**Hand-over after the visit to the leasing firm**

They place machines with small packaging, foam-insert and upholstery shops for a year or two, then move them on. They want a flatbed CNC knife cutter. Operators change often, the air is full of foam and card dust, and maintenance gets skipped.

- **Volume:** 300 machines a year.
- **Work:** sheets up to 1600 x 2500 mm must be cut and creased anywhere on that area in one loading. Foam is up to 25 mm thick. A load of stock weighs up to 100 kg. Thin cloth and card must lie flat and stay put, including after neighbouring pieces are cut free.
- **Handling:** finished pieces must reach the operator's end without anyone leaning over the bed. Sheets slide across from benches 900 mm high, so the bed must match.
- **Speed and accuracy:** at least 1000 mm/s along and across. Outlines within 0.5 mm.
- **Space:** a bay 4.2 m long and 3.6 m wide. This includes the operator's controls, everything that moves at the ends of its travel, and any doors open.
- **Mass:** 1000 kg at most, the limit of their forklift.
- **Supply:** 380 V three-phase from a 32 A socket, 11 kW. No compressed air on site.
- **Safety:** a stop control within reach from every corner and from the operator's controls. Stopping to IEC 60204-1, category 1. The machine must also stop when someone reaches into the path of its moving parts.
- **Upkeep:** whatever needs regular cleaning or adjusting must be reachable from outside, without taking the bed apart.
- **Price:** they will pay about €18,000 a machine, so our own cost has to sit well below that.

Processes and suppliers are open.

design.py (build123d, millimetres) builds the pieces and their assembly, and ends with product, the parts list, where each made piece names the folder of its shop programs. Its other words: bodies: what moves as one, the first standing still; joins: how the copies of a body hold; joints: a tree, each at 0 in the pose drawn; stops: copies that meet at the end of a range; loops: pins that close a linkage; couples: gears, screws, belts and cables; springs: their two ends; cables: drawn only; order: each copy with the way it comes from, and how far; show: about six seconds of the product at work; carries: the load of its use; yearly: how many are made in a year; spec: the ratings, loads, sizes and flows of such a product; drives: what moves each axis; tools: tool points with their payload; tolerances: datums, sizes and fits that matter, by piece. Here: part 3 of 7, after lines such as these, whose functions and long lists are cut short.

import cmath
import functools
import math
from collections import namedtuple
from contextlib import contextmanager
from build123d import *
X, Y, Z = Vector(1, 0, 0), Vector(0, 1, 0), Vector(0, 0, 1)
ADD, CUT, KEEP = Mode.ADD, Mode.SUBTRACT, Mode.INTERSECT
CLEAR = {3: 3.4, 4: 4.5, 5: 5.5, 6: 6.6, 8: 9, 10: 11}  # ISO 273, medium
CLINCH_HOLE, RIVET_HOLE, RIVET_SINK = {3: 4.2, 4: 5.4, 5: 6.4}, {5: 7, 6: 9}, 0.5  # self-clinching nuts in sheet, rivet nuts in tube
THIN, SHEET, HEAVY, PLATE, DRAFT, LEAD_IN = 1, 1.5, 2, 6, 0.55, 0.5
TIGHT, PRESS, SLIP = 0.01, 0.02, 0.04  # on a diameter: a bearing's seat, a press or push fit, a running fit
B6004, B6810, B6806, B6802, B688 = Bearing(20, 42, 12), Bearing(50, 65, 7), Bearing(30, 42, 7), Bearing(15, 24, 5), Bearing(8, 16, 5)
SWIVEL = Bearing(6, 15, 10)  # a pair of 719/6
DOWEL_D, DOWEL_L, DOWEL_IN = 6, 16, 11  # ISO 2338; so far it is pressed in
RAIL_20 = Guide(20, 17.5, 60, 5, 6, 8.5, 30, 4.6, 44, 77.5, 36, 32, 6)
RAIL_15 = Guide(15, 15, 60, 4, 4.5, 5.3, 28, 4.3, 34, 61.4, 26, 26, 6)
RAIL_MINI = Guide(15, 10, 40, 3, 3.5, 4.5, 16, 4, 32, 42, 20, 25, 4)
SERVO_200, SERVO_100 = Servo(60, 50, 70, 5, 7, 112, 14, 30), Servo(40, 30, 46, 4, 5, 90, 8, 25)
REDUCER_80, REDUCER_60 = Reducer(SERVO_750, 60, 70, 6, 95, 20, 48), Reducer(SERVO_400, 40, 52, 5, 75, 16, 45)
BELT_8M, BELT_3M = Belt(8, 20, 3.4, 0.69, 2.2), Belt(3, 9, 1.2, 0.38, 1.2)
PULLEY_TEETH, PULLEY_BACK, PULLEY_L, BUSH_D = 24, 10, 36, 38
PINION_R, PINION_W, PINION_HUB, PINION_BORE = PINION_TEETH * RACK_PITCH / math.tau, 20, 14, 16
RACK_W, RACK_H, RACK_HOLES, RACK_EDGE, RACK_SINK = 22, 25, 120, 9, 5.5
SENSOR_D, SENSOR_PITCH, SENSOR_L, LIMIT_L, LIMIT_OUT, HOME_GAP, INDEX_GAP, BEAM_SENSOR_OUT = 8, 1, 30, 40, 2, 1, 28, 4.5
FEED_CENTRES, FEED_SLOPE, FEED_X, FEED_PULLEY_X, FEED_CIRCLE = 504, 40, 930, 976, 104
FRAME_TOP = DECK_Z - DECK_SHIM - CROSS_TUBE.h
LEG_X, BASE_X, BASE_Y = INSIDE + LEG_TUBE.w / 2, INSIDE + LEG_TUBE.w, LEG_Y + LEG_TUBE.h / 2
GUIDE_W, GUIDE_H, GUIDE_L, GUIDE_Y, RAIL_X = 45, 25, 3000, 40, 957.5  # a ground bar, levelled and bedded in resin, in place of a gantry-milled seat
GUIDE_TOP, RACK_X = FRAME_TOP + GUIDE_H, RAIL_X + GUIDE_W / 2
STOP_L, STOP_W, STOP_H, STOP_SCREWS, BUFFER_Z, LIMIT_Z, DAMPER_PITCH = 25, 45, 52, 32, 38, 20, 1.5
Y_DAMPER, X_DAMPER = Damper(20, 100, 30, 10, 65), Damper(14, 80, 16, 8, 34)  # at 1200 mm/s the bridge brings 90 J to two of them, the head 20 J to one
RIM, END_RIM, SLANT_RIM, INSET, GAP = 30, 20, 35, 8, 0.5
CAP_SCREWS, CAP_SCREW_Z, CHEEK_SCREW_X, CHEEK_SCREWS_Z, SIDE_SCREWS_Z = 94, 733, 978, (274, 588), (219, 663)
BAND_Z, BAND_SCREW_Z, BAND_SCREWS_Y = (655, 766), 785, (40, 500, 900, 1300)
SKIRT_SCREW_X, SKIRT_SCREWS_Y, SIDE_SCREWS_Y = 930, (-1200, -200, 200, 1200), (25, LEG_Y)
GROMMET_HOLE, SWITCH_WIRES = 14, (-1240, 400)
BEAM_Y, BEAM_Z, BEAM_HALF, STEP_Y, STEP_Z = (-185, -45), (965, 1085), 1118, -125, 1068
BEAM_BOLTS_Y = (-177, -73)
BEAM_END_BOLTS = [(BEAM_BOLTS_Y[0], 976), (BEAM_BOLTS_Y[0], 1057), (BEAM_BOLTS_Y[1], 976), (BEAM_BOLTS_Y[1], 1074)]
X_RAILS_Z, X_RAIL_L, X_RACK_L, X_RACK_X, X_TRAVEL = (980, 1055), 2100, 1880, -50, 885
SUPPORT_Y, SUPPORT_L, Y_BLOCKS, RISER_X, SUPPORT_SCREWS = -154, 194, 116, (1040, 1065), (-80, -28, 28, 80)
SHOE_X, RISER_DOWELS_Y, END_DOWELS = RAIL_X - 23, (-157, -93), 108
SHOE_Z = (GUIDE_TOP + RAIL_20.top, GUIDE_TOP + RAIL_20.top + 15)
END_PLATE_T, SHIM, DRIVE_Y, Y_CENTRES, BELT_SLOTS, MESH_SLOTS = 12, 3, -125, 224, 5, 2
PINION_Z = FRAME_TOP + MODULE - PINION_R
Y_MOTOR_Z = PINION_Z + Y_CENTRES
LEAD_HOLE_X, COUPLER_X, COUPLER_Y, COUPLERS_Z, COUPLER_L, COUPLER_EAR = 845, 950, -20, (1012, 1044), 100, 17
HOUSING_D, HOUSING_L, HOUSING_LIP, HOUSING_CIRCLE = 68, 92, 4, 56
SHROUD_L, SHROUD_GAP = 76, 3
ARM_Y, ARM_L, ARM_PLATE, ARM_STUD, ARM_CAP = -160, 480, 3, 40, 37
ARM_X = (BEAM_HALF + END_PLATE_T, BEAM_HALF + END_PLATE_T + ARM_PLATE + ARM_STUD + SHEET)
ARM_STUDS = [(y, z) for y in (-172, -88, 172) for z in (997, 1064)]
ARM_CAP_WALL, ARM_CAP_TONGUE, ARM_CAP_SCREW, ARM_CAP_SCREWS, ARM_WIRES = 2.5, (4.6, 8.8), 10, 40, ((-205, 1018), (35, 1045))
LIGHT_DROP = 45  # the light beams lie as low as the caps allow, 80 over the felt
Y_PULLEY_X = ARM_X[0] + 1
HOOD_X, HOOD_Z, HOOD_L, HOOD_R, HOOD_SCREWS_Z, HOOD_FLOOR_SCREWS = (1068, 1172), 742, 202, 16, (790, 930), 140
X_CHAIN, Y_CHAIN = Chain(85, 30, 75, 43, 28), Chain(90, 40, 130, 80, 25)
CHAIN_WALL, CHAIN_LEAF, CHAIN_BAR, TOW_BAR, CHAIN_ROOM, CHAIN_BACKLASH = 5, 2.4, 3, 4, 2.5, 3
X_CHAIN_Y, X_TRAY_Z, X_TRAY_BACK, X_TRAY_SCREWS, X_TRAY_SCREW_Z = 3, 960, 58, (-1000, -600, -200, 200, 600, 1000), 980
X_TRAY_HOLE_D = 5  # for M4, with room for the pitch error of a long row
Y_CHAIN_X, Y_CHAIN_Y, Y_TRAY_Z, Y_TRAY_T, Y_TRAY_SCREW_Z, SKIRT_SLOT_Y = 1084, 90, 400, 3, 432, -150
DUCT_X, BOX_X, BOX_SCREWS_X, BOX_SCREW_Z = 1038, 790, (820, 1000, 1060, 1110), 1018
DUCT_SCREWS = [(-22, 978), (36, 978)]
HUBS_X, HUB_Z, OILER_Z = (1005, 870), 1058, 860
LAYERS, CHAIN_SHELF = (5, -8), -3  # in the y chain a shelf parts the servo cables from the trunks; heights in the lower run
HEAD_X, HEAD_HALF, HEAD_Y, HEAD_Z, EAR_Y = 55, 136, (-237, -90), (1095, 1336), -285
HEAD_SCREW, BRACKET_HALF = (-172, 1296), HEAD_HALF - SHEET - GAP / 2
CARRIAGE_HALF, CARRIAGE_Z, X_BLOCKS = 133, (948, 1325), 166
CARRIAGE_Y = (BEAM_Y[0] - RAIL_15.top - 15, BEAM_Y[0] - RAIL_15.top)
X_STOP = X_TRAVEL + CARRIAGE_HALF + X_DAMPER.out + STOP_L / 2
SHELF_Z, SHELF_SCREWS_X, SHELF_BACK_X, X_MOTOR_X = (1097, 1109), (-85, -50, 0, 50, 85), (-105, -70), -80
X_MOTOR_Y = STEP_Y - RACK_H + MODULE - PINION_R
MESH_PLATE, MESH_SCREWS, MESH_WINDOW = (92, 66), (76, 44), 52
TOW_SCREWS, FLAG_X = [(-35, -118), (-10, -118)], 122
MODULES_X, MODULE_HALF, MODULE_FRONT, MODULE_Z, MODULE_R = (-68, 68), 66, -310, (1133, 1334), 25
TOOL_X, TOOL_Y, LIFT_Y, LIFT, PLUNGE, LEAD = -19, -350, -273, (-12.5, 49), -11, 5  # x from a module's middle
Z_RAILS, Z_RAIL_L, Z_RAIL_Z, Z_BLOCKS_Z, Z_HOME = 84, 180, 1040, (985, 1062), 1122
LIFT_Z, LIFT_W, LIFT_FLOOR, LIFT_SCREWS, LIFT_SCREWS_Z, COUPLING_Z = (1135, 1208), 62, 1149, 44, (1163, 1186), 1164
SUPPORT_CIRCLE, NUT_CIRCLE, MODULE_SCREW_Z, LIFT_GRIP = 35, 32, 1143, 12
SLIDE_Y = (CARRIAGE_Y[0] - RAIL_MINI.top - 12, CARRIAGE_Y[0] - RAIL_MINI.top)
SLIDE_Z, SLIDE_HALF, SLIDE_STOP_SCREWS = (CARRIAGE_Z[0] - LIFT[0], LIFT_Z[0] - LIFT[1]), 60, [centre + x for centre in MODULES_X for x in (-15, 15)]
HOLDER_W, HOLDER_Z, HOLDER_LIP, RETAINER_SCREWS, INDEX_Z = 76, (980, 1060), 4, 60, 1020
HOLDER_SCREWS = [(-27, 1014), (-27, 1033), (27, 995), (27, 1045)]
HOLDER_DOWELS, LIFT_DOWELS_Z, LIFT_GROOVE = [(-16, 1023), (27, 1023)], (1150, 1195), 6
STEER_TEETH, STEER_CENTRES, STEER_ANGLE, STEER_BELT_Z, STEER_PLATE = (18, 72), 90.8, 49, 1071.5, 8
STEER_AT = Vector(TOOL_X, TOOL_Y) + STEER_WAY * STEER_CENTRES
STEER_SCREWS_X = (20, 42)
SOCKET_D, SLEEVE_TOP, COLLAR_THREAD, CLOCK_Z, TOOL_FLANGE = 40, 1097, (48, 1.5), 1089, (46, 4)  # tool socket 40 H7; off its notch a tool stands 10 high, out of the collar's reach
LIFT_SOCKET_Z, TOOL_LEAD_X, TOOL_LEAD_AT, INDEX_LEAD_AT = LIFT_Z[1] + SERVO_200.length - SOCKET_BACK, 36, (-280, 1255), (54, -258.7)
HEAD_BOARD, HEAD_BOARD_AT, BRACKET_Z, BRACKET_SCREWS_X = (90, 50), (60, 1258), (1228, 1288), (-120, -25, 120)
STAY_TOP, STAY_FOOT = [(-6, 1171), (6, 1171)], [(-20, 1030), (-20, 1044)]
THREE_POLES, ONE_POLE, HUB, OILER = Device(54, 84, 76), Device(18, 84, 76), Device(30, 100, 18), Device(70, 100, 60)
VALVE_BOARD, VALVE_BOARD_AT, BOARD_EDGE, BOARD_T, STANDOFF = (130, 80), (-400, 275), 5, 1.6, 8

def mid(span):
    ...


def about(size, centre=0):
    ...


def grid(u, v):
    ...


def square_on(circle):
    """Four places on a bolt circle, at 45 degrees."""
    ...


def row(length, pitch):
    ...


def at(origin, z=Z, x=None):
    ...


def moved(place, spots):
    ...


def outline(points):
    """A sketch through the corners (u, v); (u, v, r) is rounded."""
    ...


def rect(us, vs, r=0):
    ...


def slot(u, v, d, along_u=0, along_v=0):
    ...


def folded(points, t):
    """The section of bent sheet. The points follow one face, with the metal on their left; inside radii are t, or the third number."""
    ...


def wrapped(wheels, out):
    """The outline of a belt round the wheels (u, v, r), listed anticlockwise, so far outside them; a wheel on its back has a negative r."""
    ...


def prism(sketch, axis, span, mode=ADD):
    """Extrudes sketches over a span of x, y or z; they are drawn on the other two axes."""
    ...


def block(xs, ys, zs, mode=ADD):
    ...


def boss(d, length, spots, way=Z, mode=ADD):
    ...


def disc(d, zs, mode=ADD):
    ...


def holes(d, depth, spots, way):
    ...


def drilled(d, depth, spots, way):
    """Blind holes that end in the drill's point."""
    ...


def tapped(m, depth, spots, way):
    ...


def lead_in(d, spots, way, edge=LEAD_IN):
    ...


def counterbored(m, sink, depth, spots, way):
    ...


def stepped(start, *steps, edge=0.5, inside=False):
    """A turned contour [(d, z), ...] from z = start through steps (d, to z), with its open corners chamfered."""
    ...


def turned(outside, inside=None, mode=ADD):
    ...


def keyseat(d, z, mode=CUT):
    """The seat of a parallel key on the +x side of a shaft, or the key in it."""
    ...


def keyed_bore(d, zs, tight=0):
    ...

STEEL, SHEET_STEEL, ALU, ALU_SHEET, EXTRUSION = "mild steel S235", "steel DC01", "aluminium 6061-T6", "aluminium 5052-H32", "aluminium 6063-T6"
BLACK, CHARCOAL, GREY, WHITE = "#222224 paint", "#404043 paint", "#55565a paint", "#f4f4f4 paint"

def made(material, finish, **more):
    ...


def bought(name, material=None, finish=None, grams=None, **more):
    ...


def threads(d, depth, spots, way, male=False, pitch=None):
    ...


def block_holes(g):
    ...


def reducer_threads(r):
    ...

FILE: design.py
def reducer_case(r):
    """The output face lies on z = 0, and the motor hangs below."""
    m = r.motor
    with BuildPart() as case:
        turned(stepped(-r.length, (m.frame - 1, 0), (r.pilot - SLIP, 3)))
        prism(rect(about(m.frame), about(m.frame), 3), "z", (-r.length, 24 - r.length))
        turned(stepped(-r.length, (m.pilot, 3 - r.length), (m.shaft + 14.1, m.reach + 4.1 - r.length), (m.frame - 17.9, -14.9), (r.shaft + 0.1, 3), edge=0), mode=CUT)
        disc(m.shaft + 20.1, about(4.2, m.reach - 6 - r.length), CUT)
        holes(r.m, 12, square_on(r.circle), -Z)
        holes(m.m, 14, [(x, y, -r.length) for x, y in square_on(m.circle)], Z)
    return case.part


def reducer_input(r):
    m = r.motor
    with BuildPart() as sun:
        turned(stepped(5 - r.length, (m.shaft + 14, m.reach + 4 - r.length), (12, -22)))  # clamp hub and sun wheel
        disc(m.shaft + 20, about(4, m.reach - 6 - r.length))
        disc(m.shaft, (-r.length, m.reach + 1 - r.length), CUT)
    return sun.part


def reducer_output(r):
    low = r.motor.reach + 5 - r.length
    with BuildPart() as carrier:
        turned(stepped(low, (r.motor.frame - 18, -15), (r.shaft, r.reach)))
        disc(12.4, (low, -21), CUT)
        keyseat(r.shaft, r.reach - 17, ADD)
    return carrier.part


Y_REDUCER, X_REDUCER = "planetary reducer 80, 5:1, with clamp hub", "planetary reducer 60, 5:1, with clamp hub"


@bought(Y_REDUCER, "steel", "steel", 1400, threads=reducer_threads(REDUCER_80))
def make_y_reducer():
    return reducer_case(REDUCER_80)


@bought(Y_REDUCER, "steel", "steel", 180)
def make_y_reducer_input():
    return reducer_input(REDUCER_80)


@bought(Y_REDUCER, "steel", "steel", 520)
def make_y_reducer_output():
    return reducer_output(REDUCER_80)


@bought(X_REDUCER, "steel", "steel", 620, threads=reducer_threads(REDUCER_60))
def make_x_reducer():
    return reducer_case(REDUCER_60)


@bought(X_REDUCER, "steel", "steel", 90)
def make_x_reducer_input():
    return reducer_input(REDUCER_60)


@bought(X_REDUCER, "steel", "steel", 240)
def make_x_reducer_output():
    return reducer_output(REDUCER_60)


def tip_radius(belt, teeth):
    return teeth * belt.pitch / math.tau - belt.cord


def toothed_rim(belt, teeth, z, flange):
    """A pulley's grooved rim about height z, between two flanges."""
    r, zs = tip_radius(belt, teeth), about(belt.width + 2, z)
    groove = outline([(r - belt.depth - 0.1, -0.2 * belt.pitch), (r + 0.1, -0.36 * belt.pitch), (r + 0.1, 0.36 * belt.pitch), (r - belt.depth - 0.1, 0.2 * belt.pitch)])
    disc(2 * r, zs)
    prism([Rot(0, 0, 360 * k / teeth) * groove for k in range(teeth)], "z", zs, CUT)
    boss(round(2 * r + 5), flange, [(0, 0, zs[0] - flange), (0, 0, zs[1])])


def toothed_belt(belt, teeth, centres):
    """Round one pulley on the z axis and another at x = centres."""
    r1, r2 = (n * belt.pitch / math.tau for n in teeth)
    wrap = math.acos((r2 - r1) / centres)
    run = centres * math.sin(wrap)
    half = r1 * wrap + run + r2 * (math.pi - wrap)
    count, places = round(half / belt.pitch), []
    for k in range(count + 1):
        s = k * half / count
        along = min(max(s - r1 * wrap, 0), run)
        x, r, angle = (0, r1, min(s / r1, wrap)) if along < run else (centres, r2, math.pi - (half - s) / r2)
        along *= along < run
        u, v = x - r * math.cos(angle) + along * math.sin(angle), r * math.sin(angle) + along * math.cos(angle)
        places += [Location((u, side * v), -side * math.degrees(angle)) for side in ((1, -1) if 0 < k < count else (1,))]
    wheels = [(0, 0, r1 - belt.cord), (centres, 0, r2 - belt.cord)]
    tooth = outline([(0, -0.28 * belt.pitch), (belt.cord + belt.depth - 0.1, -0.14 * belt.pitch), (belt.cord + belt.depth - 0.1, 0.14 * belt.pitch), (0, 0.28 * belt.pitch)])
    with BuildPart() as loop:
        prism(wrapped(wheels, belt.back), "z", about(belt.width))
        prism(wrapped(wheels, 0), "z", about(belt.width), CUT)
        prism([place * tooth for place in places], "z", about(belt.width))
    return loop.part


PULLEY_MIDDLE = mid((PULLEY_BACK, PULLEY_L))


@bought("timing pulley HTD 8M, 24 teeth, 20 mm belt, with taper clamp bush 1108, bore 20, keyway", "steel", "black steel", 400)
def make_drive_pulley():
    """Two screws in its face draw the slit bush tight on the shaft; pulley, bush and screws as one"""
    with BuildPart() as pulley:
        toothed_rim(BELT_8M, PULLEY_TEETH, PULLEY_MIDDLE, 2)
        keyed_bore(20, (0, PULLEY_L))
        turned([(BUSH_D + 1, PULLEY_L - 1), (BUSH_D + 1, PULLEY_L)], [(BUSH_D, PULLEY_L - 1), (BUSH_D, PULLEY_L)], CUT)
        block((-BUSH_D / 2 - 0.2, 0), about(1.5), (0, PULLEY_L), CUT)
        holes(3.2, 4, [(0, y, PULLEY_L) for y in about(BUSH_D)], -Z)
    return pulley.part


@bought("timing belt round-tooth 8 mm, 20 wide, endless, 640 long, 80 teeth", "rubber", "black rubber", 72, flexible=True)
def make_y_belt():
    return toothed_belt(BELT_8M, (PULLEY_TEETH, PULLEY_TEETH), Y_CENTRES)


@bought("timing belt round-tooth 8 mm, 20 wide, endless, 1200 long, 150 teeth", "rubber", "black rubber", 135, flexible=True)
def make_feed_belt():
    return toothed_belt(BELT_8M, (PULLEY_TEETH, PULLEY_TEETH), FEED_CENTRES)


@bought("timing belt round-tooth 3 mm, 9 wide, endless, 324 long, 108 teeth", "rubber", "black rubber", 8, flexible=True)
def make_steering_belt():
    return toothed_belt(BELT_3M, STEER_TEETH, STEER_CENTRES)


STEER_SCREW_Z, STEER_HUB = 10.5, (6.5, 14.5)


@bought("timing pulley HTD 3M, 18 teeth, 9 mm belt, bore 8", "aluminium 6061", "aluminium", 12, threads=threads(4, 6, [(0, 4, STEER_SCREW_Z)], Y))
def make_motor_pulley():
    with BuildPart() as pulley:
        toothed_rim(BELT_3M, STEER_TEETH[0], 0, 1)
        disc(20, STEER_HUB)
        disc(SERVO_100.shaft, about(30), CUT)
        holes(4, 11, [(0, 0, STEER_SCREW_Z)], Y)
    return pulley.part


@bought("timing pulley HTD 3M, 72 teeth, 9 mm belt, bore 50", "aluminium 6061", "black paint", 95, threads=threads(4, 7, [(0, 25, STEER_SCREW_Z)], Y))
def make_sleeve_pulley():
    with BuildPart() as pulley:
        toothed_rim(BELT_3M, STEER_TEETH[1], 0, 1)
        disc(64, STEER_HUB)
        disc(54, (HOLDER_Z[1] - STEER_BELT_Z, 0))
        disc(B6810.bore, about(30), CUT)
        holes(4, 33, [(0, 0, STEER_SCREW_Z)], Y)
    return pulley.part


def race(b, play):
    d, groove = b.bore + 0.32 * (b.outside - b.bore) + play, 0.1 * (b.outside - b.bore)
    return stepped(0, (d, 0.4 * b.width + play / 2), (d - groove, 0.6 * b.width - play / 2), (d, b.width), edge=0)


def inner_ring(b):
    with BuildPart() as ring:
        turned(race(b, 0), stepped(0, (b.bore, b.width), edge=0.3, inside=True))
    return ring.part


def outer_ring(b):
    with BuildPart() as ring:
        turned(stepped(0, (b.outside, b.width), edge=0.3), race(b, SLIP))
    return ring.part


@bought("BEARING 6004")
def make_pinion_bearing_inner():
    return inner_ring(B6004)


@bought("BEARING 6004")
def make_pinion_bearing_outer():
    return outer_ring(B6004)


@bought("thin section bearing 50 x 65 x 7, four-point contact, preloaded, 6.1 kN", "bearing steel", "ground steel", 22)
def make_sleeve_bearing_inner():
    return inner_ring(B6810)


@bought("thin section bearing 50 x 65 x 7, four-point contact, preloaded, 6.1 kN", "bearing steel", "ground steel", 30)
def make_sleeve_bearing_outer():
    return outer_ring(B6810)


@bought("thin section bearing 30 x 42 x 7, four-point contact, preloaded, 2.9 kN", "bearing steel", "ground steel", 10)
def make_neck_bearing_inner():
    return inner_ring(B6806)


@bought("thin section bearing 30 x 42 x 7, four-point contact, preloaded, 2.9 kN", "bearing steel", "ground steel", 16)
def make_neck_bearing_outer():
    return outer_ring(B6806)


@bought("BEARING 6802")
def make_rod_bearing_inner():
    return inner_ring(B6802)


@bought("BEARING 6802")
def make_rod_bearing_outer():
    return outer_ring(B6802)


@bought("BEARING 688")
def make_small_bearing_inner():
    return inner_ring(B688)


@bought("BEARING 688")
def make_small_bearing_outer():
    return outer_ring(B688)


SWIVEL_PAIR = "matched pair of angular contact ball bearings 6 x 15 x 10, 25 degrees, back to back, preloaded, 1 kN axial"


@bought(SWIVEL_PAIR, "bearing steel", "ground steel", 3)
def make_swivel_bearing_inner():
    return inner_ring(SWIVEL)


@bought(SWIVEL_PAIR, "bearing steel", "ground steel", 5)
def make_swivel_bearing_outer():
    return outer_ring(SWIVEL)


# ======== Bridge

BEAM_OUTLINE = [(BEAM_Y[0], BEAM_Z[0], 2), (BEAM_Y[1], BEAM_Z[0], 2), (BEAM_Y[1], BEAM_Z[1], 2), (STEP_Y, BEAM_Z[1], 1), (STEP_Y, STEP_Z), (BEAM_Y[0], STEP_Z, 2)]
BEAM_CELLS = [  # the large cell takes the Y motors; thick lands take the screws
    [(-169, 970, 2), (-81, 970, 2), (-81, 1080, 2), (-119, 1080, 2), (-119, 1058, 2), (-169, 1058, 2), (-169, 1046, 2), (-178, 1040, 2), (-178, 995, 2), (-169, 989, 2)],
    [(-65, 970, 2), (-50, 970, 2), (-50, 1080, 2), (-65, 1080, 2), (-65, 1066, 2), (-77, 1060, 2), (-77, 996, 2), (-65, 990, 2)]]
X_RAIL_TAPS = [(x, BEAM_Y[0], z) for x in row(X_RAIL_L, RAIL_15.pitch) for z in X_RAILS_Z]


COUPLER_PLACES = [at((COUPLER_X, BEAM_Y[1], z), Y, X * way) for z, way in zip(COUPLERS_Z, (1, -1))]


def coupler_screws(z):
    return [p for place in COUPLER_PLACES for p in moved(place, [(0, COUPLER_EAR, z)])]


@bought("keyed hybrid servo plug and in-line socket M17, 630 V 14 A, in a mounting clip", "zinc", "nickel", 120)
def make_motor_coupler():
    axis = COUPLER_Y - BEAM_Y[1]
    with BuildPart() as coupler:
        boss(19, COUPLER_L, [(-COUPLER_L / 2, 0, axis)], X)
        boss(22, 18, [(12, 0, axis)], X)  # locking ring
        block(about(14), about(12), (0, axis))
        prism(rect(about(14), (0, COUPLER_EAR + 5), 2), "z", (0, 3))
        holes(CLEAR[4], 3, [(0, COUPLER_EAR, 0)], Z)
    return coupler.part


@made(EXTRUSION, "aluminium")
def make_bridge_beam():
    with BuildPart() as beam:
        prism(outline(BEAM_OUTLINE), "x", about(2 * BEAM_HALF))
        prism([outline(cell) for cell in BEAM_CELLS], "x", about(2 * BEAM_HALF), CUT)
        tapped(RAIL_15.m, 12, X_RAIL_TAPS, Y)
        holes(5, 10, [(X_RACK_X + x, STEP_Y - RACK_EDGE, STEP_Z) for x in row(X_RACK_L, RACK_HOLES)], -Z)
        holes(6, 7, [(x, BEAM_Y[0], mid(X_RAILS_Z) + z) for x, z in grid(2 * X_STOP, STOP_SCREWS)], Y)
        holes(4, 5, [(x, BEAM_Y[1], X_TRAY_SCREW_Z) for x in X_TRAY_SCREWS], -Y)
        holes(25, 38, [(LEAD_HOLE_X, BEAM_Y[1], z) for z in COUPLERS_Z], -Y)  # both motors' leads come out here, plugs and all
        holes(4, 5, coupler_screws(0), -Y)
        holes(DOWEL_D + PRESS, 5, [(x, y, BEAM_Z[0]) for x in about(2 * mid(RISER_X)) for y in RISER_DOWELS_Y], Z)
        tapped(8, 19, [(x, y, BEAM_Z[0]) for x in about(2 * mid(RISER_X)) for y in BEAM_BOLTS_Y], Z)
        for s in (-1, 1):
            tapped(8, 18, [(s * BEAM_HALF, y, z) for y, z in BEAM_END_BOLTS], X * -s)
    return beam.part


@made(ALU, "aluminium")
def make_bridge_shoe():
    t = SHOE_Z[1] - SHOE_Z[0]
    with BuildPart() as shoe:
        prism(rect((SHOE_X, BEAM_HALF), about(SUPPORT_L, SUPPORT_Y), 3), "z", about(t))
        holes(CLEAR[5], t, [(RAIL_X + x, centre + y, -t / 2) for centre in about(Y_BLOCKS, SUPPORT_Y) for y, x, _ in block_holes(RAIL_20)], Z)
        holes(CLEAR[8], t, [(mid(RISER_X), y, -t / 2) for y in BEAM_BOLTS_Y], Z)
        tapped(6, 15, [(BEAM_HALF, SUPPORT_Y + y, 0) for y in SUPPORT_SCREWS], -X)
        holes(DOWEL_D + PRESS, t, [(mid(RISER_X), y, -t / 2) for y in RISER_DOWELS_Y], Z)
        drilled(DOWEL_D - PRESS, DOWEL_IN + 2, [(BEAM_HALF, y, 0) for y in about(END_DOWELS, SUPPORT_Y)], -X)
    return shoe.part


@made(ALU, "grey anodised")
def make_bridge_riser():
    with BuildPart() as riser:
        prism(rect(about(SUPPORT_L, SUPPORT_Y), (SHOE_Z[1], BEAM_Z[0]), 2), "x", about(RISER_X[1] - RISER_X[0]))
        holes(CLEAR[8], BEAM_Z[0] - SHOE_Z[1], [(0, y, SHOE_Z[1]) for y in BEAM_BOLTS_Y], Z)
        for z, way in ((SHOE_Z[1], Z), (BEAM_Z[0], -Z)):
            drilled(DOWEL_D - PRESS, DOWEL_IN + 2, [(0, y, z) for y in RISER_DOWELS_Y], way)
    return riser.part


@made(ALU, "aluminium")
def make_bridge_end_plate():
    (front, back), xs = about(HOOD_L - 2 * SHEET - GAP, SUPPORT_Y), about(END_PLATE_T)
    with BuildPart() as plate:
        prism(outline([(front, HOOD_Z, 5), (back, HOOD_Z, 5), (back, BEAM_Z[0], 12), (BEAM_Y[1], BEAM_Z[0] + 15, 5), (BEAM_Y[1], BEAM_Z[1], 2),
                       (BEAM_Y[0] - 2, BEAM_Z[1], 2), (BEAM_Y[0] - 2, BEAM_Z[0] - 2, 10), (front, BEAM_Z[0] - 2, 5)]), "x", xs)
        prism([slot(DRIVE_Y, Y_MOTOR_Z, REDUCER_80.shaft + 10, along_v=BELT_SLOTS)]  # these slots tension the belt
              + [slot(DRIVE_Y + y, Y_MOTOR_Z + z, CLEAR[6], along_v=BELT_SLOTS) for y, z in square_on(REDUCER_80.circle)], "x", xs, CUT)
        prism(slot(DRIVE_Y, PINION_Z - 50, 24, along_v=100), "x", xs, CUT)  # the pinion shaft rises into mesh
        holes(CLEAR[6], END_PLATE_T, [(xs[0], DRIVE_Y + y, PINION_Z + z) for y, z in square_on(HOUSING_CIRCLE)], X)  # oversize, to set the backlash
        holes(CLEAR[6], END_PLATE_T, [(xs[0], SUPPORT_Y + y, mid(SHOE_Z)) for y in SUPPORT_SCREWS], X)
        holes(DOWEL_D + PRESS, END_PLATE_T, [(xs[0], y, mid(SHOE_Z)) for y in about(END_DOWELS, SUPPORT_Y)], X)
        holes(CLEAR[8], END_PLATE_T, [(xs[0], y, z) for y, z in BEAM_END_BOLTS], X)
        for y, way in ((front, Y), (back, -Y)):
            tapped(4, 10, [(0, y, z) for z in HOOD_SCREWS_Z], way)
        tapped(4, 10, [(0, y, HOOD_Z) for y in about(HOOD_FLOOR_SCREWS, SUPPORT_Y)], Z)
    return plate.part

@made(STEEL, "zinc steel")
def make_reducer_shim():
    """It takes the reducer's pilot, and slides with it on the end plate."""
    r = REDUCER_80
    with BuildPart() as shim:
        prism(rect(about(r.circle), about(r.circle), 4), "z", (0, SHIM))
        disc(r.pilot + GAP, (0, SHIM), CUT)
        for angle in (-45, 45):
            prism(Rot(0, 0, angle) * slot(0, 0, CLEAR[6], r.circle), "z", (0, SHIM), CUT)
    return shim.part


# The pinion shaft and its housing are measured from the end plate's inner face.
SEAT_Z = (HOUSING_LIP - HOUSING_L, -B6004.width - HEAVY)
SHAFT_Z = (RACK_X + 1 - BEAM_HALF, Y_PULLEY_X + PULLEY_L - BEAM_HALF)
SHAFT_KEYS = ((PINION_BORE, SHAFT_Z[0] + 17), (20, SHAFT_Z[1] - PULLEY_L / 2))
SHAFT_SEATS = (PINION_BORE, B6004.bore + TIGHT, B6004.bore - PRESS)  # pinion, bearings, pulley
PINION_SHAFT = stepped(SHAFT_Z[0], (SHAFT_SEATS[0], SHAFT_Z[0] + PINION_W + PINION_HUB), (SHAFT_SEATS[1], SEAT_Z[0] + B6004.width), (25, SEAT_Z[1]), (SHAFT_SEATS[1], 0), (SHAFT_SEATS[2], SHAFT_Z[1]))
PINION_HOUSING = stepped(-HOUSING_L, (HOUSING_D, 0), edge=1), stepped(-HOUSING_L, (36, SEAT_Z[0]), (B6004.outside, 0), inside=True)


@made("steel C45", "steel")
def make_pinion_shaft():
    with BuildPart() as shaft:
        turned(PINION_SHAFT)
        for d, z in SHAFT_KEYS:
            keyseat(d, z)
    return shaft.part


@made(ALU, "aluminium")
def make_pinion_housing():
    with BuildPart() as housing:
        turned(*PINION_HOUSING)
        tapped(5, 15, square_on(HOUSING_CIRCLE), -Z)
        tapped(4, 10, [(0, y, -HOUSING_L) for y in about(HOUSING_CIRCLE)], Z)
    return housing.part


@made(SHEET_STEEL, BLACK)
def make_pinion_shroud():
    """It travels with the pinion and shuts it in, to 3 from rack, band and ledge; x is up."""
    (front, back), web, toe = about(SHROUD_L), -HOUSING_L, RACK_X - BEAM_HALF
    low, high = BAND_Z[1] + SHROUD_GAP - PINION_Z, FRAME_TOP - SHROUD_GAP - PINION_Z
    with BuildPart() as shroud:
        prism(folded([(back, toe), (back, web), (front, web), (front, toe)], HEAVY), "x", (low, high))
        prism(folded([(high + 6, toe + RACK_W + SHROUD_GAP), (high + 6, web), (high - 2, web)], HEAVY), "y", about(SHROUD_L - 4 * HEAVY - 2 * GAP))
        holes(B6004.bore + 3, HEAVY, [(0, 0, web)], -Z)
        holes(CLEAR[4], HEAVY, [(0, y, web) for y in about(HOUSING_CIRCLE)], -Z)
    return shroud.part


@made(SHEET_STEEL, "zinc steel")
def make_thrust_ring():
    with BuildPart() as ring:
        disc(B6004.outside - 0.4, (-HEAVY, 0))
        disc(34, (-HEAVY, 0), CUT)
    return ring.part


def stop_block(damper):
    block(about(STOP_L), about(STOP_W), (0, STOP_H))
    holes(CLEAR[6], STOP_H, [(0, y, 0) for y in about(STOP_SCREWS)], Z)
    holes(damper.m, STOP_L, [(STOP_L / 2, 0, BUFFER_Z)], -X)


def damper_seat(damper):
    return threads(damper.m, STOP_L, [(STOP_L / 2, 0, BUFFER_Z)], -X, pitch=DAMPER_PITCH)


@made(ALU, "aluminium", threads=damper_seat(Y_DAMPER))
def make_stop_block():
    with BuildPart() as stop:
        stop_block(Y_DAMPER)
    return stop.part


@made(ALU, "aluminium", threads=damper_seat(X_DAMPER))
def make_x_stop_block():
    with BuildPart() as stop:
        stop_block(X_DAMPER)
        holes(SENSOR_D, STOP_L, [(STOP_L / 2, 0, LIMIT_Z)], -X)
    return stop.part


def damper(d):
    """Its tip lies on z = 0 and looks up. The plunger is drawn out, as one with the body"""
    front = -d.cap - d.stroke
    with BuildPart() as absorber:
        turned(stepped(front - d.body, (d.m, front), (0.3 * d.m, -d.cap), (d.m - 2, 0)))
    return absorber.part


def damper_thread(d):
    return threads(d.m, d.body, [(0, 0, -d.cap - d.stroke)], -Z, True, DAMPER_PITCH)


@bought("hydraulic shock absorber M20 x 1.5, stroke 30, 50 J", "steel", "black steel", 220, threads=damper_thread(Y_DAMPER))
def make_buffer():
    return damper(Y_DAMPER)


@bought("hydraulic shock absorber M14 x 1.5, stroke 16, 25 J", "steel", "black steel", 85, threads=damper_thread(X_DAMPER))
def make_x_buffer():
    return damper(X_DAMPER)


@bought("thin lock nut M20 x 1.5, 26 across flats", "steel", "black steel", 14, threads=threads(Y_DAMPER.m, 6, [(0, 0, 0)], Z, pitch=DAMPER_PITCH))
def make_buffer_nut():
    return hexagon_nut(Y_DAMPER.m, 26, 6)


@bought("thin lock nut M14 x 1.5, 19 across flats", "steel", "black steel", 7, threads=threads(X_DAMPER.m, 6, [(0, 0, 0)], Z, pitch=DAMPER_PITCH))
def make_x_buffer_nut():
    return hexagon_nut(X_DAMPER.m, 19, 6)


def arm_cap_screws():
    return [(ARM_Y + y, mid(BEAM_Z) + z) for y, z in grid(ARM_L - 2 * ARM_CAP_SCREW, ARM_CAP_SCREWS)]


@made(ALU_SHEET, WHITE)
def make_arm_plate():
    xs = about(ARM_PLATE)
    with BuildPart() as plate:
        block(xs, about(ARM_L, ARM_Y), BEAM_Z)
        prism(rect(about(70, DRIVE_Y), about(72, Y_MOTOR_Z), 8), "x", xs, CUT)
        holes(CLEAR[8], ARM_PLATE, [(xs[0], y, z) for y, z in BEAM_END_BOLTS], X)
        holes(CLEAR[4], ARM_PLATE, [(xs[0], y, z) for y, z in [(ARM_Y + y, z) for y, z in ARM_STUDS] + DUCT_SCREWS], X)
        holes(CLEAR[3], ARM_PLATE, [(xs[0], y, z) for y, z in arm_cap_screws()], X)
        holes(GROMMET_HOLE, ARM_PLATE, [(xs[0], y, z) for y, z in ARM_WIRES], X)
    return plate.part


@made(SHEET_STEEL, WHITE)
def make_arm_cover():
    inner, outer = ARM_X[0] + ARM_PLATE, ARM_X[1]
    with BuildPart() as cover:
        prism(folded([(inner, BEAM_Z[0]), (outer, BEAM_Z[0]), (outer, BEAM_Z[1]), (inner, BEAM_Z[1])], SHEET), "y", about(ARM_L))
        block((inner, outer - 9), about(150), about(10, BEAM_Z[0]), CUT)  # the belt passes here
    return cover.part


def arm_cap_moulding(hollow=True):
    """Its back, the parting, lies on y = 0, and its inner face on x = 0."""
    w, h, wall = ARM_X[1] - ARM_X[0], BEAM_Z[1] - BEAM_Z[0], ARM_CAP_WALL
    with BuildPart() as cap:
        extrude(Plane.XZ * rect((0, w), about(h), 5), ARM_CAP, taper=DRAFT)
        chamfer(cap.edges().group_by(Axis.Y)[0], 2)
        if hollow:
            extrude(Plane.XZ * rect((wall, w - wall), about(h - 2 * wall), 2), ARM_CAP - wall, taper=DRAFT, mode=CUT)
            fillet(cap.edges().filter_by_position(Axis.Y, wall - ARM_CAP - 0.1, wall - ARM_CAP + 0.1), 1)
            for z in about(ARM_CAP_SCREWS):  # tongues reach into the arm
                extrude(Plane.XZ.offset(ARM_CAP - 2) * rect(ARM_CAP_TONGUE, about(16, z), 1.5), 2 - ARM_CAP - 2 * ARM_CAP_SCREW, taper=DRAFT)
    return cap.part


@made("ABS", "#4a4b4e plastic")
def make_arm_cap():
    with BuildPart() as cap:
        add(arm_cap_moulding())
        holes(SENSOR_D + 0.3, 6, [(0, -ARM_CAP / 2, z) for z in about(2 * LIGHT_DROP)], X)  # the lower one takes the sensor
        holes(4, 11, [(0, ARM_CAP_SCREW, z) for z in about(ARM_CAP_SCREWS)], X)  # for M3 inserts
    return cap.part


@bought("rubber blanking plug for an 8.3 hole in a 2.5 wall", "rubber", "black rubber", 0.4)
def make_blanking_plug():
    wall = ARM_CAP_WALL + 0.2
    with BuildPart() as plug:
        turned(stepped(-1, (SENSOR_D + 2, 0), (SENSOR_D + 0.3, wall), (SENSOR_D + 1.3, wall + 1), edge=0))
    return plug.part


@made(SHEET_STEEL, WHITE)
def make_drive_hood():
    (front, back), r = about(HOOD_L), HOOD_R - SHEET
    with BuildPart() as hood:
        prism(folded([(HOOD_X[0], front), (HOOD_X[1], front, r), (HOOD_X[1], back, r), (HOOD_X[0], back)], SHEET), "z", (HOOD_Z, BEAM_Z[0] - 1))
        holes(CLEAR[4], SHEET, [(BEAM_HALF + END_PLATE_T / 2, front, z) for z in HOOD_SCREWS_Z], Y)
    return hood.part


@made(SHEET_STEEL, WHITE)
def make_hood_floor():
    front, back = about(HOOD_L)
    with BuildPart() as floor:
        prism(outline([(HOOD_X[0], front), (HOOD_X[1], front, HOOD_R), (HOOD_X[1], back, HOOD_R), (HOOD_X[0], back)]), "z", (HOOD_Z - SHEET, HOOD_Z))
        holes(CLEAR[4], SHEET, [(BEAM_HALF + END_PLATE_T / 2, y, HOOD_Z) for y in about(HOOD_FLOOR_SCREWS)], -Z)
    return floor.part


# ======== Cable ways

def chain_pins(c, end=0):
    """The pins x + iz of a chain that lies on z = 0 with its bend toward -x; the lower end is at x = 0, the upper one at x = end."""
    def track(s):
        turn = min(max(s / c.r, 0), math.pi)
        return complex(abs(s - turn * c.r) - c.r * math.sin(turn), -c.r * math.cos(turn))

    start = (end + math.pi * c.r - c.links * c.pitch) / 2
    for _ in range(5):
        s, pins = start, [track(start)]
        for _ in range(c.links):
            for _ in range(7):
                s += c.pitch - abs(track(s) - pins[-1])
            pins.append(track(s))
        start -= ((pins[-1] - pins[0]).real - end) / 2
    return [p - pins[0] + 0.5j * c.h for p in pins]


@functools.cache
def chain_bends(c, end=0):
    pins = chain_pins(c, end)
    ways = [-1] + [b - a for a, b in zip(pins, pins[1:])]
    return [math.degrees(cmath.phase(a / b)) for a, b in zip(ways, ways[1:])]


def link_places(c):
    pins = [Vector(p.real, 0, p.imag) for p in chain_pins(c)]
    return [at(a, (b - a).cross(Y), b - a) for a, b in zip(pins, pins[1:])]


def sharpest_bend(c):
    return 2 * math.asin(c.pitch / 2 / c.r)


def chain_top(c):
    return c.h + 2 * c.r + CHAIN_ROOM + TOW_BAR


def chain_screws(c, z=CHAIN_BAR):
    return [(30, y, z) for y in about(c.w / 2)]


def towing_screws(c, above=0):
    return [(4, y, chain_top(c) + above) for y in about(c.w / 2)]


def leaves(c, sketch, inner=False, mode=ADD):
    """At each pin, the outer leaves of one link lap over the inner leaves of the next."""
    for y in about(c.w - 2 * CHAIN_WALL + CHAIN_LEAF if inner else c.w - CHAIN_LEAF):
        prism(sketch, "y", about(CHAIN_LEAF, y), mode)


def link_pins(c, x, z):
    for s in (-1, 1):
        boss(c.h / 3 - 0.2, CHAIN_WALL, [(x, s * c.w / 2, z)], Y * -s)


def chain_link(c, shelf=False):
    """Its eyes lie on the y axis, and its pins at x = pitch."""
    r, p = c.h / 2, c.pitch
    horn = r * math.sin(sharpest_bend(c))
    with BuildPart() as link:
        for inner, xs, own, other in ((False, (0, p - horn), 0, p), (True, (horn, p), p, 0)):
            leaves(c, [rect(xs, about(c.h)), slot(own, 0, c.h)], inner)
            leaves(c, slot(other, 0, c.h + 0.6), inner, CUT)
        prism([rect((r + 2, p - r - 2), about(CHAIN_WALL, y)) for y in about(c.w - CHAIN_WALL)], "z", about(c.h))
        prism([rect(about(0.4 * p, p / 2), about(CHAIN_BAR, z)) for z in about(c.h - CHAIN_BAR)], "y", about(c.w - 2 * CHAIN_WALL))
        if shelf:
            block(about(12, p / 2), about(c.w - 2 * CHAIN_WALL), about(2, -CHAIN_SHELF))
        holes(c.h / 3, c.w, [(0, -c.w / 2, 0)], Y)
        link_pins(c, p, 0)
    return link.part


def fixed_end(c):
    r = c.h / 2
    with BuildPart() as end:
        leaves(c, outline([(40, 0), (40, c.h, 5), (-r, c.h, r), (-r, 0, r)]), True)
        block((r, 40), about(c.w - 2 * CHAIN_WALL), (0, CHAIN_BAR))
        holes(CLEAR[4], CHAIN_BAR, chain_screws(c), -Z)
        link_pins(c, 0, r)
    return end.part


def moving_end(c):
    z, top, xs = c.h / 2 + 2 * c.r, chain_top(c), (-7, c.h / 2)
    with BuildPart() as end:
        leaves(c, [rect(xs, (z, top)), slot(0, z, c.h - 2 * CHAIN_ROOM)])
        block(xs, about(c.w), (top - TOW_BAR, top))
        leaves(c, slot(0, z, c.h / 3), mode=CUT)
        holes(4, TOW_BAR, towing_screws(c), -Z)
    return end.part


X_LINKS, Y_LINKS = "energy chain 30 x 85, R75, 28 links, with steel end brackets", "energy chain 40 x 90, R130, 25 links with shelves, with steel end brackets"


@bought(X_LINKS, "PA6-GF30", "black plastic", 33)
def make_x_chain_link():
    return chain_link(X_CHAIN)


@bought(X_LINKS, "steel", "black steel", 90)
def make_x_fixed_end():
    return fixed_end(X_CHAIN)


@bought(X_LINKS, "steel", "black steel", 55, threads=threads(4, TOW_BAR, towing_screws(X_CHAIN), -Z))
def make_x_moving_end():
    return moving_end(X_CHAIN)


@bought(Y_LINKS, "PA6-GF30", "black plastic", 80)
def make_y_chain_link():
    return chain_link(Y_CHAIN, shelf=True)


@bought(Y_LINKS, "steel", "black steel", 130)
def make_y_fixed_end():
    return fixed_end(Y_CHAIN)


@bought(Y_LINKS, "steel", "black steel", 85, threads=threads(4, TOW_BAR, towing_screws(Y_CHAIN), -Z))
def make_y_moving_end():
    return moving_end(Y_CHAIN)


X_CHAIN_AT, Y_CHAIN_AT = Pos(HEAD_X, X_CHAIN_Y, X_TRAY_Z), Pos(Y_CHAIN_X, Y_CHAIN_Y, Y_TRAY_Z) * Rot(0, 0, -90)


def tray_section():
    low = X_TRAY_Z - HEAVY
    return folded([(BEAM_Y[1], X_TRAY_SCREW_Z + 8), (BEAM_Y[1], low), (X_TRAY_BACK, low), (X_TRAY_BACK, BOX_SCREW_Z + 12)], HEAVY)


@made(EXTRUSION, "aluminium")
def make_beam_tray():
    with BuildPart() as tray:
        prism(tray_section(), "x", (18 - BEAM_HALF, DUCT_X - 2))
        holes(X_TRAY_HOLE_D, HEAVY, [(x, BEAM_Y[1], X_TRAY_SCREW_Z) for x in X_TRAY_SCREWS], Y)
        holes(9, HEAVY, [(x, X_TRAY_BACK, X_TRAY_SCREW_Z) for x in X_TRAY_SCREWS], -Y)  # for the driver
        holes(CLINCH_HOLE[4], HEAVY, moved(X_CHAIN_AT, chain_screws(X_CHAIN, 0)), -Z)
        holes(CLINCH_HOLE[4], HEAVY, [(x, X_TRAY_BACK, BOX_SCREW_Z) for x in BOX_SCREWS_X[:2]], -Y)
    return tray.part


@made(STEEL, BLACK)
def make_side_tray():
    back, low, out = BASE_X + SHEET, Y_TRAY_Z - Y_TRAY_T, Y_CHAIN_X + Y_CHAIN.w / 2 + 8
    with BuildPart() as tray:
        prism(folded([(back, Y_TRAY_SCREW_Z + 14), (back, low), (out, low), (out, low + 50)], Y_TRAY_T), "y", (-40, 1680))
        holes(CLEAR[5], Y_TRAY_T, [(back, y, Y_TRAY_SCREW_Z) for y in SIDE_SCREWS_Y], X)
        holes(CLINCH_HOLE[4], Y_TRAY_T, moved(Y_CHAIN_AT, chain_screws(Y_CHAIN, 0)), -Z)
    return tray.part


@made(STEEL, BLACK)
def make_tray_bracket():
    """Two of them let the tray bear a person's weight."""
    back, low, top, out = BASE_X + SHEET, SIDE_SCREWS_Z[0] - 19, Y_TRAY_Z - Y_TRAY_T, Y_CHAIN_X + Y_CHAIN.w / 2
    with BuildPart() as bracket:
        prism(folded([(back + 12, 18), (back, 18), (back, -15)], Y_TRAY_T), "z", (low, top))
        prism(outline([(back + 10, low), (back + 28, low, 5), (out, top - 22, 5), (out, top), (back + 10, top)]), "y", (18 - Y_TRAY_T, 18))
        holes(CLEAR[5], Y_TRAY_T, [(back, 0, SIDE_SCREWS_Z[0])], X)
    return bracket.part


def ears(size, z=2):
    """Where the two screws of a device sit; it stands on z = 0 with its height along y."""
    return [(0, y, z) for y in about(size.h + 14)]


HUB_PLACES, OILER_AT = [at((x, X_TRAY_BACK, HUB_Z), -Y, Z) for x in HUBS_X], at((Y_CHAIN_X, X_TRAY_BACK, OILER_Z), Y, -X)


@made(SHEET_STEEL, GREY)
def make_cable_duct():
    low, top, front = Y_TRAY_Z + chain_top(Y_CHAIN), BOX_SCREW_Z + 12, BEAM_Y[1] + 7
    with BuildPart() as duct:
        prism(folded([(ARM_X[0], front), (ARM_X[0], X_TRAY_BACK), (DUCT_X, X_TRAY_BACK), (DUCT_X, front)], HEAVY), "z", (low + 8, DUCT_SCREWS[0][1] + 10))
        block((DUCT_X, DUCT_X + 5), (front, X_TRAY_BACK), (X_TRAY_Z - 12, top), CUT)  # the cables turn into the tray here
        prism(folded([(X_TRAY_BACK - HEAVY, top), (X_TRAY_BACK - HEAVY, low), (Y_CHAIN_Y + 7, low)], HEAVY), "x", (DUCT_X + 5, ARM_X[0] - 5))  # its foot tows the chain
        holes(CLEAR[4], HEAVY, moved(Y_CHAIN_AT, towing_screws(Y_CHAIN)), Z)
        holes(CLINCH_HOLE[4], HEAVY, [(ARM_X[0], y, z) for y, z in DUCT_SCREWS], -X)
        holes(CLINCH_HOLE[4], HEAVY, [(x, X_TRAY_BACK, BOX_SCREW_Z) for x in BOX_SCREWS_X[2:]], -Y)
        holes(CLINCH_HOLE[4], HEAVY, moved(OILER_AT, ears(OILER, 0)), -Y)
    return duct.part


@made(ALU_SHEET, WHITE)
def make_cable_box():
    back = X_TRAY_BACK + HEAVY
    with BuildPart() as box:
        prism(folded([(back, X_TRAY_Z + 4), (back, BEAM_Z[1]), (BEAM_Y[1] + 1, BEAM_Z[1])], HEAVY), "x", (BOX_X + 5, ARM_X[0] - 4))
        prism(folded([(BOX_X + 20, BEAM_Z[1]), (BOX_X, BEAM_Z[1]), (BOX_X, BOX_SCREW_Z + 16)], HEAVY), "y", (BEAM_Y[1] + 1, back - 5))
        holes(CLEAR[4], HEAVY, [(x, back, BOX_SCREW_Z) for x in BOX_SCREWS_X], -Y)
        holes(CLEAR[4], HEAVY, [p for place in HUB_PLACES for p in moved(place, ears(HUB, 0))], Y)
    return box.part


def tow_bracket_screws():
    return [(x, y, SHELF_Z[1] + HEAVY) for x, y in TOW_SCREWS] + moved(Pos(-HEAD_X, 0) * X_CHAIN_AT, towing_screws(X_CHAIN, HEAVY))


@made(SHEET_STEEL, BLACK)
def make_tow_bracket():
    top, knee = X_TRAY_Z + chain_top(X_CHAIN), HEAD_Y[1] - 10
    with BuildPart() as bracket:
        prism(folded([(knee - 28, SHELF_Z[1]), (knee, SHELF_Z[1]), (knee, top), (X_CHAIN_Y + X_CHAIN.w / 2, top)], HEAVY), "x", (-45, X_CHAIN.h / 2))
        holes(CLEAR[4], HEAVY, tow_bracket_screws(), -Z)
    return bracket.part


# ======== Head

def x_block_screws():
    return [(centre + x, rail + z) for centre in about(X_BLOCKS) for rail in X_RAILS_Z for x, z, _ in block_holes(RAIL_15)]


def z_block_screws():
    return [(rail + x, centre + z) for rail in about(Z_RAILS) for centre in Z_BLOCKS_Z for z, x, _ in block_holes(RAIL_MINI)]


def lift_screws():
    return [(x, z) for x in about(LIFT_SCREWS) for z in LIFT_SCREWS_Z]


@made(ALU, "black anodised")
def make_carriage_plate():
    (front, back), t = CARRIAGE_Y, CARRIAGE_Y[1] - CARRIAGE_Y[0]
    with BuildPart() as plate:
        prism(rect(about(2 * CARRIAGE_HALF), CARRIAGE_Z, 3), "y", CARRIAGE_Y)
        counterbored(4, 4.5, t, [(x, front, z) for x, z in x_block_screws()], Y)
        counterbored(5, 5.5, t, [(x, front, mid(SHELF_Z)) for x in SHELF_SCREWS_X], Y)
        holes(4, t, [(x, front, mid(BRACKET_Z)) for x in BRACKET_SCREWS_X], Y)
        holes(3, t + HEAVY, moved(HEAD_BOARD_PLACE, board_holes(HEAD_BOARD)), -Y)
        holes(10, t, [(x, front, mid(X_RAILS_Z)) for x in about(2 * FLAG_X)], Y)
        for centre in MODULES_X:
            holes(RAIL_MINI.m, t, [(x, front, Z_RAIL_Z + z) for x in about(Z_RAILS, centre) for z in row(Z_RAIL_L, RAIL_MINI.pitch)], Y)
            holes(6, t, [(centre + TOOL_X + x, front, z) for x, z in lift_screws()], Y)
            holes(DOWEL_D - PRESS, t, [(centre + TOOL_X, front, z) for z in LIFT_DOWELS_Z], Y)
            holes(SENSOR_D, t, [(centre, front, Z_HOME)], Y)
            holes(22, t, [(centre + TOOL_X, front, LIFT_SOCKET_Z)], Y)  # the lift motor's plug
            holes(11, t, [(centre + TOOL_LEAD_X, front, LIFT_SOCKET_Z)], Y)
            prism(rect((centre + 14, centre + 57), (1132, 1224), 9), "y", CARRIAGE_Y, CUT)  # cables to the slide
        tapped(6, 12, [(x, mid(CARRIAGE_Y), CARRIAGE_Z[0]) for x in SLIDE_STOP_SCREWS], Z)
    return plate.part


@made(ALU, "black anodised")
def make_motor_shelf():
    back = HEAD_Y[1] - SHEET
    with BuildPart() as shelf:
        prism(rect(about(250), (CARRIAGE_Y[1], back), 3), "z", SHELF_Z)
        prism(rect(about(MESH_WINDOW, X_MOTOR_X), about(MESH_WINDOW, X_MOTOR_Y), 7), "z", SHELF_Z, CUT)
        holes(5, SHELF_Z[1] - SHELF_Z[0], [(X_MOTOR_X + x, X_MOTOR_Y + y, SHELF_Z[0]) for x, y in grid(*MESH_SCREWS)], Z)
        holes(4, SHELF_Z[1] - SHELF_Z[0], [(x, y, SHELF_Z[0]) for x, y in TOW_SCREWS], Z)
        tapped(5, 12, [(x, CARRIAGE_Y[1], mid(SHELF_Z)) for x in SHELF_SCREWS_X], Y)
        tapped(4, 10, [(x, back, mid(SHELF_Z)) for x in SHELF_BACK_X], -Y)
    return shelf.part


@made(ALU, "black anodised")
def make_mesh_plate():
    """It carries the x reducer; its slots set the mesh, and their screws are reached from above."""
    with BuildPart() as plate:
        prism(rect(about(MESH_PLATE[0]), about(MESH_PLATE[1]), 3), "z", (0, PLATE))
        disc(REDUCER_60.pilot, (0, PLATE), CUT)
        lead_in(REDUCER_60.pilot, [(0, 0, PLATE)], -Z)
        holes(CLEAR[5], PLATE, square_on(REDUCER_60.circle), Z)
        prism([slot(x, y, CLEAR[5], along_v=MESH_SLOTS) for x, y in grid(*MESH_SCREWS)], "z", (0, PLATE), CUT)
    return plate.part


@made(STEEL, BLACK)
def make_slide_stop():
    with BuildPart() as stop:
        prism(rect(about(200), (SLIDE_Y[0], CARRIAGE_Y[1] + 3), 4), "z", (-PLATE, 0))
        holes(CLEAR[6], PLATE, [(x, mid(CARRIAGE_Y), 0) for x in SLIDE_STOP_SCREWS], -Z)
    return stop.part


def board_holes(size):
    return grid(size[0] - 2 * BOARD_EDGE, size[1] - 2 * BOARD_EDGE)


HEAD_BOARD_PLACE = at((HEAD_BOARD_AT[0], CARRIAGE_Y[1] + HEAVY, HEAD_BOARD_AT[1]), Y, -X)


@made(SHEET_STEEL, "zinc steel")
def make_board_bracket():
    half, back, (y, z) = BRACKET_HALF, CARRIAGE_Y[1], HEAD_SCREW
    with BuildPart() as bracket:
        prism(folded([(-half, y + 12), (-half, back), (half, back), (half, y + 12)], HEAVY), "z", (BRACKET_Z[0], z + 10))
        block(about(2 * HEAD_HALF), (back, y - 12), (BRACKET_Z[1], z + 10), CUT)
        holes(CLINCH_HOLE[4], 2 * half, [(-half, y, z)], X)
        holes(CLEAR[4], HEAVY, [(x, back, mid(BRACKET_Z)) for x in BRACKET_SCREWS_X], Y)
        holes(CLEAR[3], HEAVY, moved(HEAD_BOARD_PLACE, board_holes(HEAD_BOARD)), -Y)
    return bracket.part


@made(ALU_SHEET, WHITE)
def make_head_cover():
    (front, back), (low, top), bend, toe = HEAD_Y, HEAD_Z, 2 * SHEET + GAP, CARRIAGE_Z[0]
    side = [(back - 6, low), (back - 6, top - GAP), (front, top - GAP), (front, MODULE_Z[0] - 2), (front - 20, MODULE_Z[0] - 10, 5), (front - 24, 1075, 10),
            (EAR_Y, 1040, 20), (EAR_Y, toe, 14), (front, toe, 6), (front, low, 4)]
    with BuildPart() as cover:
        prism(folded([(HEAD_HALF, back - 20), (HEAD_HALF, back), (-HEAD_HALF, back), (-HEAD_HALF, back - 20)], SHEET), "z", (low, top - bend))
        prism(folded([(back, top - 20), (back, top), (front, top)], SHEET), "x", about(2 * (HEAD_HALF - bend)))
        block(about(2 * (HEAD_HALF - SHEET - GAP)), (front, back - 6), (top - SHEET, top))
        for x in about(2 * HEAD_HALF - SHEET):
            prism(outline(side), "x", about(SHEET, x))
        prism(rect((-52, 118), (low - 10, 1150), 6), "y", (back - SHEET, back), CUT)  # for the chain's bracket and cables
        holes(CLEAR[4], 2 * HEAD_HALF, [(-HEAD_HALF, *HEAD_SCREW)], X)
        holes(CLEAR[4], SHEET, [(x, back, mid(SHELF_Z)) for x in SHELF_BACK_X], -Y)
    return cover.part


@made(ALU_SHEET, GREY)
def make_module_cover():
    (low, top), front, back, half = MODULE_Z, MODULE_FRONT, HEAD_Y[0] - GAP, MODULE_HALF
    knee = top - MODULE_R - 6
    with BuildPart() as cover:
        prism(folded([(-half, back), (-half, front), (half, front), (half, back)], SHEET), "z", (low, knee))
        block(about(2 * half - 4 * SHEET - 2 * GAP), (front, front + SHEET), (knee, knee + 2))
        prism(folded([(back, top), (front, top, MODULE_R - SHEET), (front, knee + 2)], SHEET), "x", about(2 * (half - SHEET - GAP)))
        for x in about(2 * half - SHEET):
            prism(outline([(back, knee), (back, top), (front, top, MODULE_R), (front, knee + 2), (front + 4, knee + 2), (front + 4, knee)]), "x", about(SHEET, x))
            block(about(SHEET, x), (front, front + 2), (knee + 1, top), CUT)
        holes(CLEAR[4], SHEET, [(x, front, MODULE_SCREW_Z) for x in about(LIFT_SCREWS, TOOL_X)], Y)
        holes(GROMMET_HOLE, SHEET, [(half, *TOOL_LEAD_AT)], -X)  # for a driven tool's cable
    return cover.part


@made(ALU, "aluminium")
def make_lift_bracket():
    """It stands about the ball screw's axis."""
    front, back, (low, top) = MODULE_FRONT + SHEET - LIFT_Y, CARRIAGE_Y[0] - LIFT_Y, LIFT_Z
    with BuildPart() as bracket:
        prism(rect(about(LIFT_W), (front, back), 2), "z", LIFT_Z)
        disc(SERVO_200.pilot, (LIFT_FLOOR, top), CUT)  # 60 servo flange
        disc(28, (low, LIFT_FLOOR), CUT)  # FK8 support unit
        lead_in(SERVO_200.pilot, [(0, 0, top)], -Z)
        block(about(DOWEL_D + PRESS), (back - LIFT_GROOVE, back), LIFT_Z, CUT)  # it slides down over two dowels, which line the screw up with the rails
        tapped(SERVO_200.m, 11, [(x, y, top) for x, y in square_on(SERVO_200.circle)], -Z)
        holes(3, LIFT_FLOOR - low, [(x, y, low) for x, y in square_on(SUPPORT_CIRCLE)], Z)
        counterbored(6, back - front - LIFT_GRIP, back - front, [(x, front, z) for x, z in lift_screws()], Y)
        tapped(4, 8, [(x, front, MODULE_SCREW_Z) for x in about(LIFT_SCREWS)], Y)
        holes(24, -front, [(0, front, COUPLING_Z + 15)], Y)  # a key reaches the coupling here
    return bracket.part


BALL_SCREW, SCREW_SUPPORT = "ball screw and nut 12 x 5, thread 122 long, 5 kN", "ball screw support bearing FK8, paired angular contact"
SUPPORT_RING_Z = (LIFT_Z[0] + 2, LIFT_FLOOR + 8)


@bought(BALL_SCREW, "bearing steel", "ground steel", 115, threads=threads(8, 7, [(0, 0, SUPPORT_RING_Z[1] - 1)], Z, True, 1))
def make_ball_screw():
    with BuildPart() as screw:
        turned(stepped(SUPPORT_RING_Z[0] - 122, (12, SUPPORT_RING_Z[0]), (8, COUPLING_Z - 1), (6, COUPLING_Z + 13)))
    return screw.part


@bought(BALL_SCREW, "bearing steel", "steel", 140)
def make_ball_nut():
    with BuildPart() as nut:
        turned(stepped(-30, (24 - PRESS, 0), (40, 10)))
        block(about(40), about(30), about(60), KEEP)
        disc(12.1, (-30, 10), CUT)
        holes(CLEAR[4], 10, [(x, 0, 0) for x in about(NUT_CIRCLE)], Z)
    return nut.part


@bought(SCREW_SUPPORT, "steel", "black steel", 120)
def make_screw_support():
    with BuildPart() as unit:
        prism(rect(about(35), about(35), 6), "z", (LIFT_FLOOR, LIFT_FLOOR + 7))
        turned(stepped(SUPPORT_RING_Z[0], (28 - PRESS, LIFT_FLOOR + 1)))
        disc(13.1, (LIFT_Z[0], LIFT_FLOOR + 7), CUT)
        disc(17.1, about(10.1, mid(SUPPORT_RING_Z)), CUT)
        holes(CLEAR[3], 7, [(x, y, LIFT_FLOOR) for x, y in square_on(SUPPORT_CIRCLE)], Z)
    return unit.part


@bought(SCREW_SUPPORT, "bearing steel", "ground steel", 18)
def make_screw_support_rings():
    with BuildPart() as rings:
        disc(13, SUPPORT_RING_Z)
        disc(17, about(10, mid(SUPPORT_RING_Z)))
        disc(8, SUPPORT_RING_Z, CUT)
    return rings.part


@bought("clamp coupling 30 x 30, bores 6 and 14", "aluminium", "aluminium", 45)
def make_coupling():
    with BuildPart() as coupling:
        turned(stepped(0, (30, 11), (24, 17), (30, 30)), stepped(0, (6, 13.5), (SERVO_200.shaft, 30), edge=0))
        for zs in ((0, 10), (18, 30)):
            block((0, 15), about(1), zs, CUT)
            holes(5.5, 8, [(10, -14, mid(zs))], Y)
    return coupling.part


@made(ALU, "grey anodised")
def make_lift_slide():
    front, t = SLIDE_Y[0], SLIDE_Y[1] - SLIDE_Y[0]
    with BuildPart() as slide:
        prism(rect(about(2 * SLIDE_HALF), SLIDE_Z, 3), "y", SLIDE_Y)
        counterbored(3, 3.3, t, [(x, front, z) for x, z in z_block_screws()], Y)
        holes(CLEAR[5], t, [(TOOL_X + x, front, z) for x, z in HOLDER_SCREWS], Y)
        holes(4 - PRESS, t, [(TOOL_X + x, front, z) for x, z in HOLDER_DOWELS], Y)
        tapped(4, 10, [(x, mid(SLIDE_Y), SLIDE_Z[1]) for x in STEER_SCREWS_X], -Z)
    return slide.part


@made(ALU, "grey anodised")
def make_tool_holder():
    """It stands about the tool's axis."""
    half, back, screw, (low, top) = HOLDER_W / 2, SLIDE_Y[0] - TOOL_Y, LIFT_Y - TOOL_Y, HOLDER_Z
    with BuildPart() as holder:
        prism(outline([(-half, -half, 12), (half, -half, 12), (half, back, 2), (-half, back, 2)]), "z", HOLDER_Z)
        disc(B6810.outside, (low + HOLDER_LIP, top), CUT)
        disc(B6810.outside - 4, HOLDER_Z, CUT)
        holes(24, top - low, [(0, screw, low)], Z)
        lead_in(B6810.outside, [(0, 0, top)], -Z)
        lead_in(24, [(0, screw, top)], -Z)
        drilled(4 + PRESS, 8, [(x, back, z) for x, z in HOLDER_DOWELS], -Y)
        tapped(4, 12, [(x, screw, top) for x in about(NUT_CIRCLE)], -Z)
        tapped(3, 8, [(x, y, top) for x, y in grid(RETAINER_SCREWS, RETAINER_SCREWS)], -Z)
        tapped(5, 10, [(x, back, z) for x, z in HOLDER_SCREWS], -Y)
        tapped(4, 7.5, [(half, y, z) for y, z in STAY_FOOT], -X)
        holes(SENSOR_D, half, [(half, 0, INDEX_Z)], -X)
    return holder.part


@made("stainless steel 304", "stainless steel")
def make_bearing_retainer():
    with BuildPart() as retainer:
        prism(rect(about(HOLDER_W), about(HOLDER_W), 12), "z", (0, HEAVY))
        disc(B6810.outside - 4, (0, HEAVY), CUT)
        holes(CLEAR[3], HEAVY, grid(RETAINER_SCREWS, RETAINER_SCREWS), Z)
    return retainer.part


@made(ALU, "aluminium")
def make_steering_plate():
    with BuildPart() as plate:
        prism(rect((14, 63), (STEER_AT.Y - 23, SLIDE_Y[1] + 1), 3), "z", (0, STEER_PLATE))
        holes(SERVO_100.pilot, STEER_PLATE, [STEER_AT], Z)  # 40 servo flange
        holes(SERVO_100.m, STEER_PLATE, [STEER_AT + p for p in square_on(SERVO_100.circle)], Z)
        holes(CLEAR[4], STEER_PLATE, [INDEX_LEAD_AT], Z)
        holes(4.8, STEER_PLATE, [(x, mid(SLIDE_Y), 0) for x in STEER_SCREWS_X], Z)  # oversize, to tension the belt
    return plate.part


COLLAR_Z = (SLEEVE_TOP - 8, SLEEVE_TOP + TOOL_FLANGE[1], SLEEVE_TOP + TOOL_FLANGE[1] + 4)
SLEEVE_SEATS = (B6810.bore + TIGHT, B6810.bore - PRESS)  # bearings, pulley
TOOL_SLEEVE = (stepped(HOLDER_Z[0] + 2, (SLEEVE_SEATS[0], HOLDER_Z[0] + HOLDER_LIP + B6810.width), (54, HOLDER_Z[1] - B6810.width), (SLEEVE_SEATS[0], HOLDER_Z[1]),
                       (SLEEVE_SEATS[1], COLLAR_Z[0] - 4), (COLLAR_THREAD[0], SLEEVE_TOP)), stepped(HOLDER_Z[0] + 2, (SOCKET_D, SLEEVE_TOP), inside=True))
COLLAR_D, COLLAR_SCREW_Z = 72, SLEEVE_TOP + TOOL_FLANGE[1] / 2
LOCK_COLLAR = stepped(COLLAR_Z[0], (COLLAR_D, COLLAR_Z[2]), edge=1), stepped(COLLAR_Z[0], (COLLAR_THREAD[0], COLLAR_Z[1]), (43, COLLAR_Z[2]), edge=0)
NOTCH_W, NOTCH_Z = 4 + SLIP, (CLOCK_Z - 1, SLEEVE_TOP + 2)
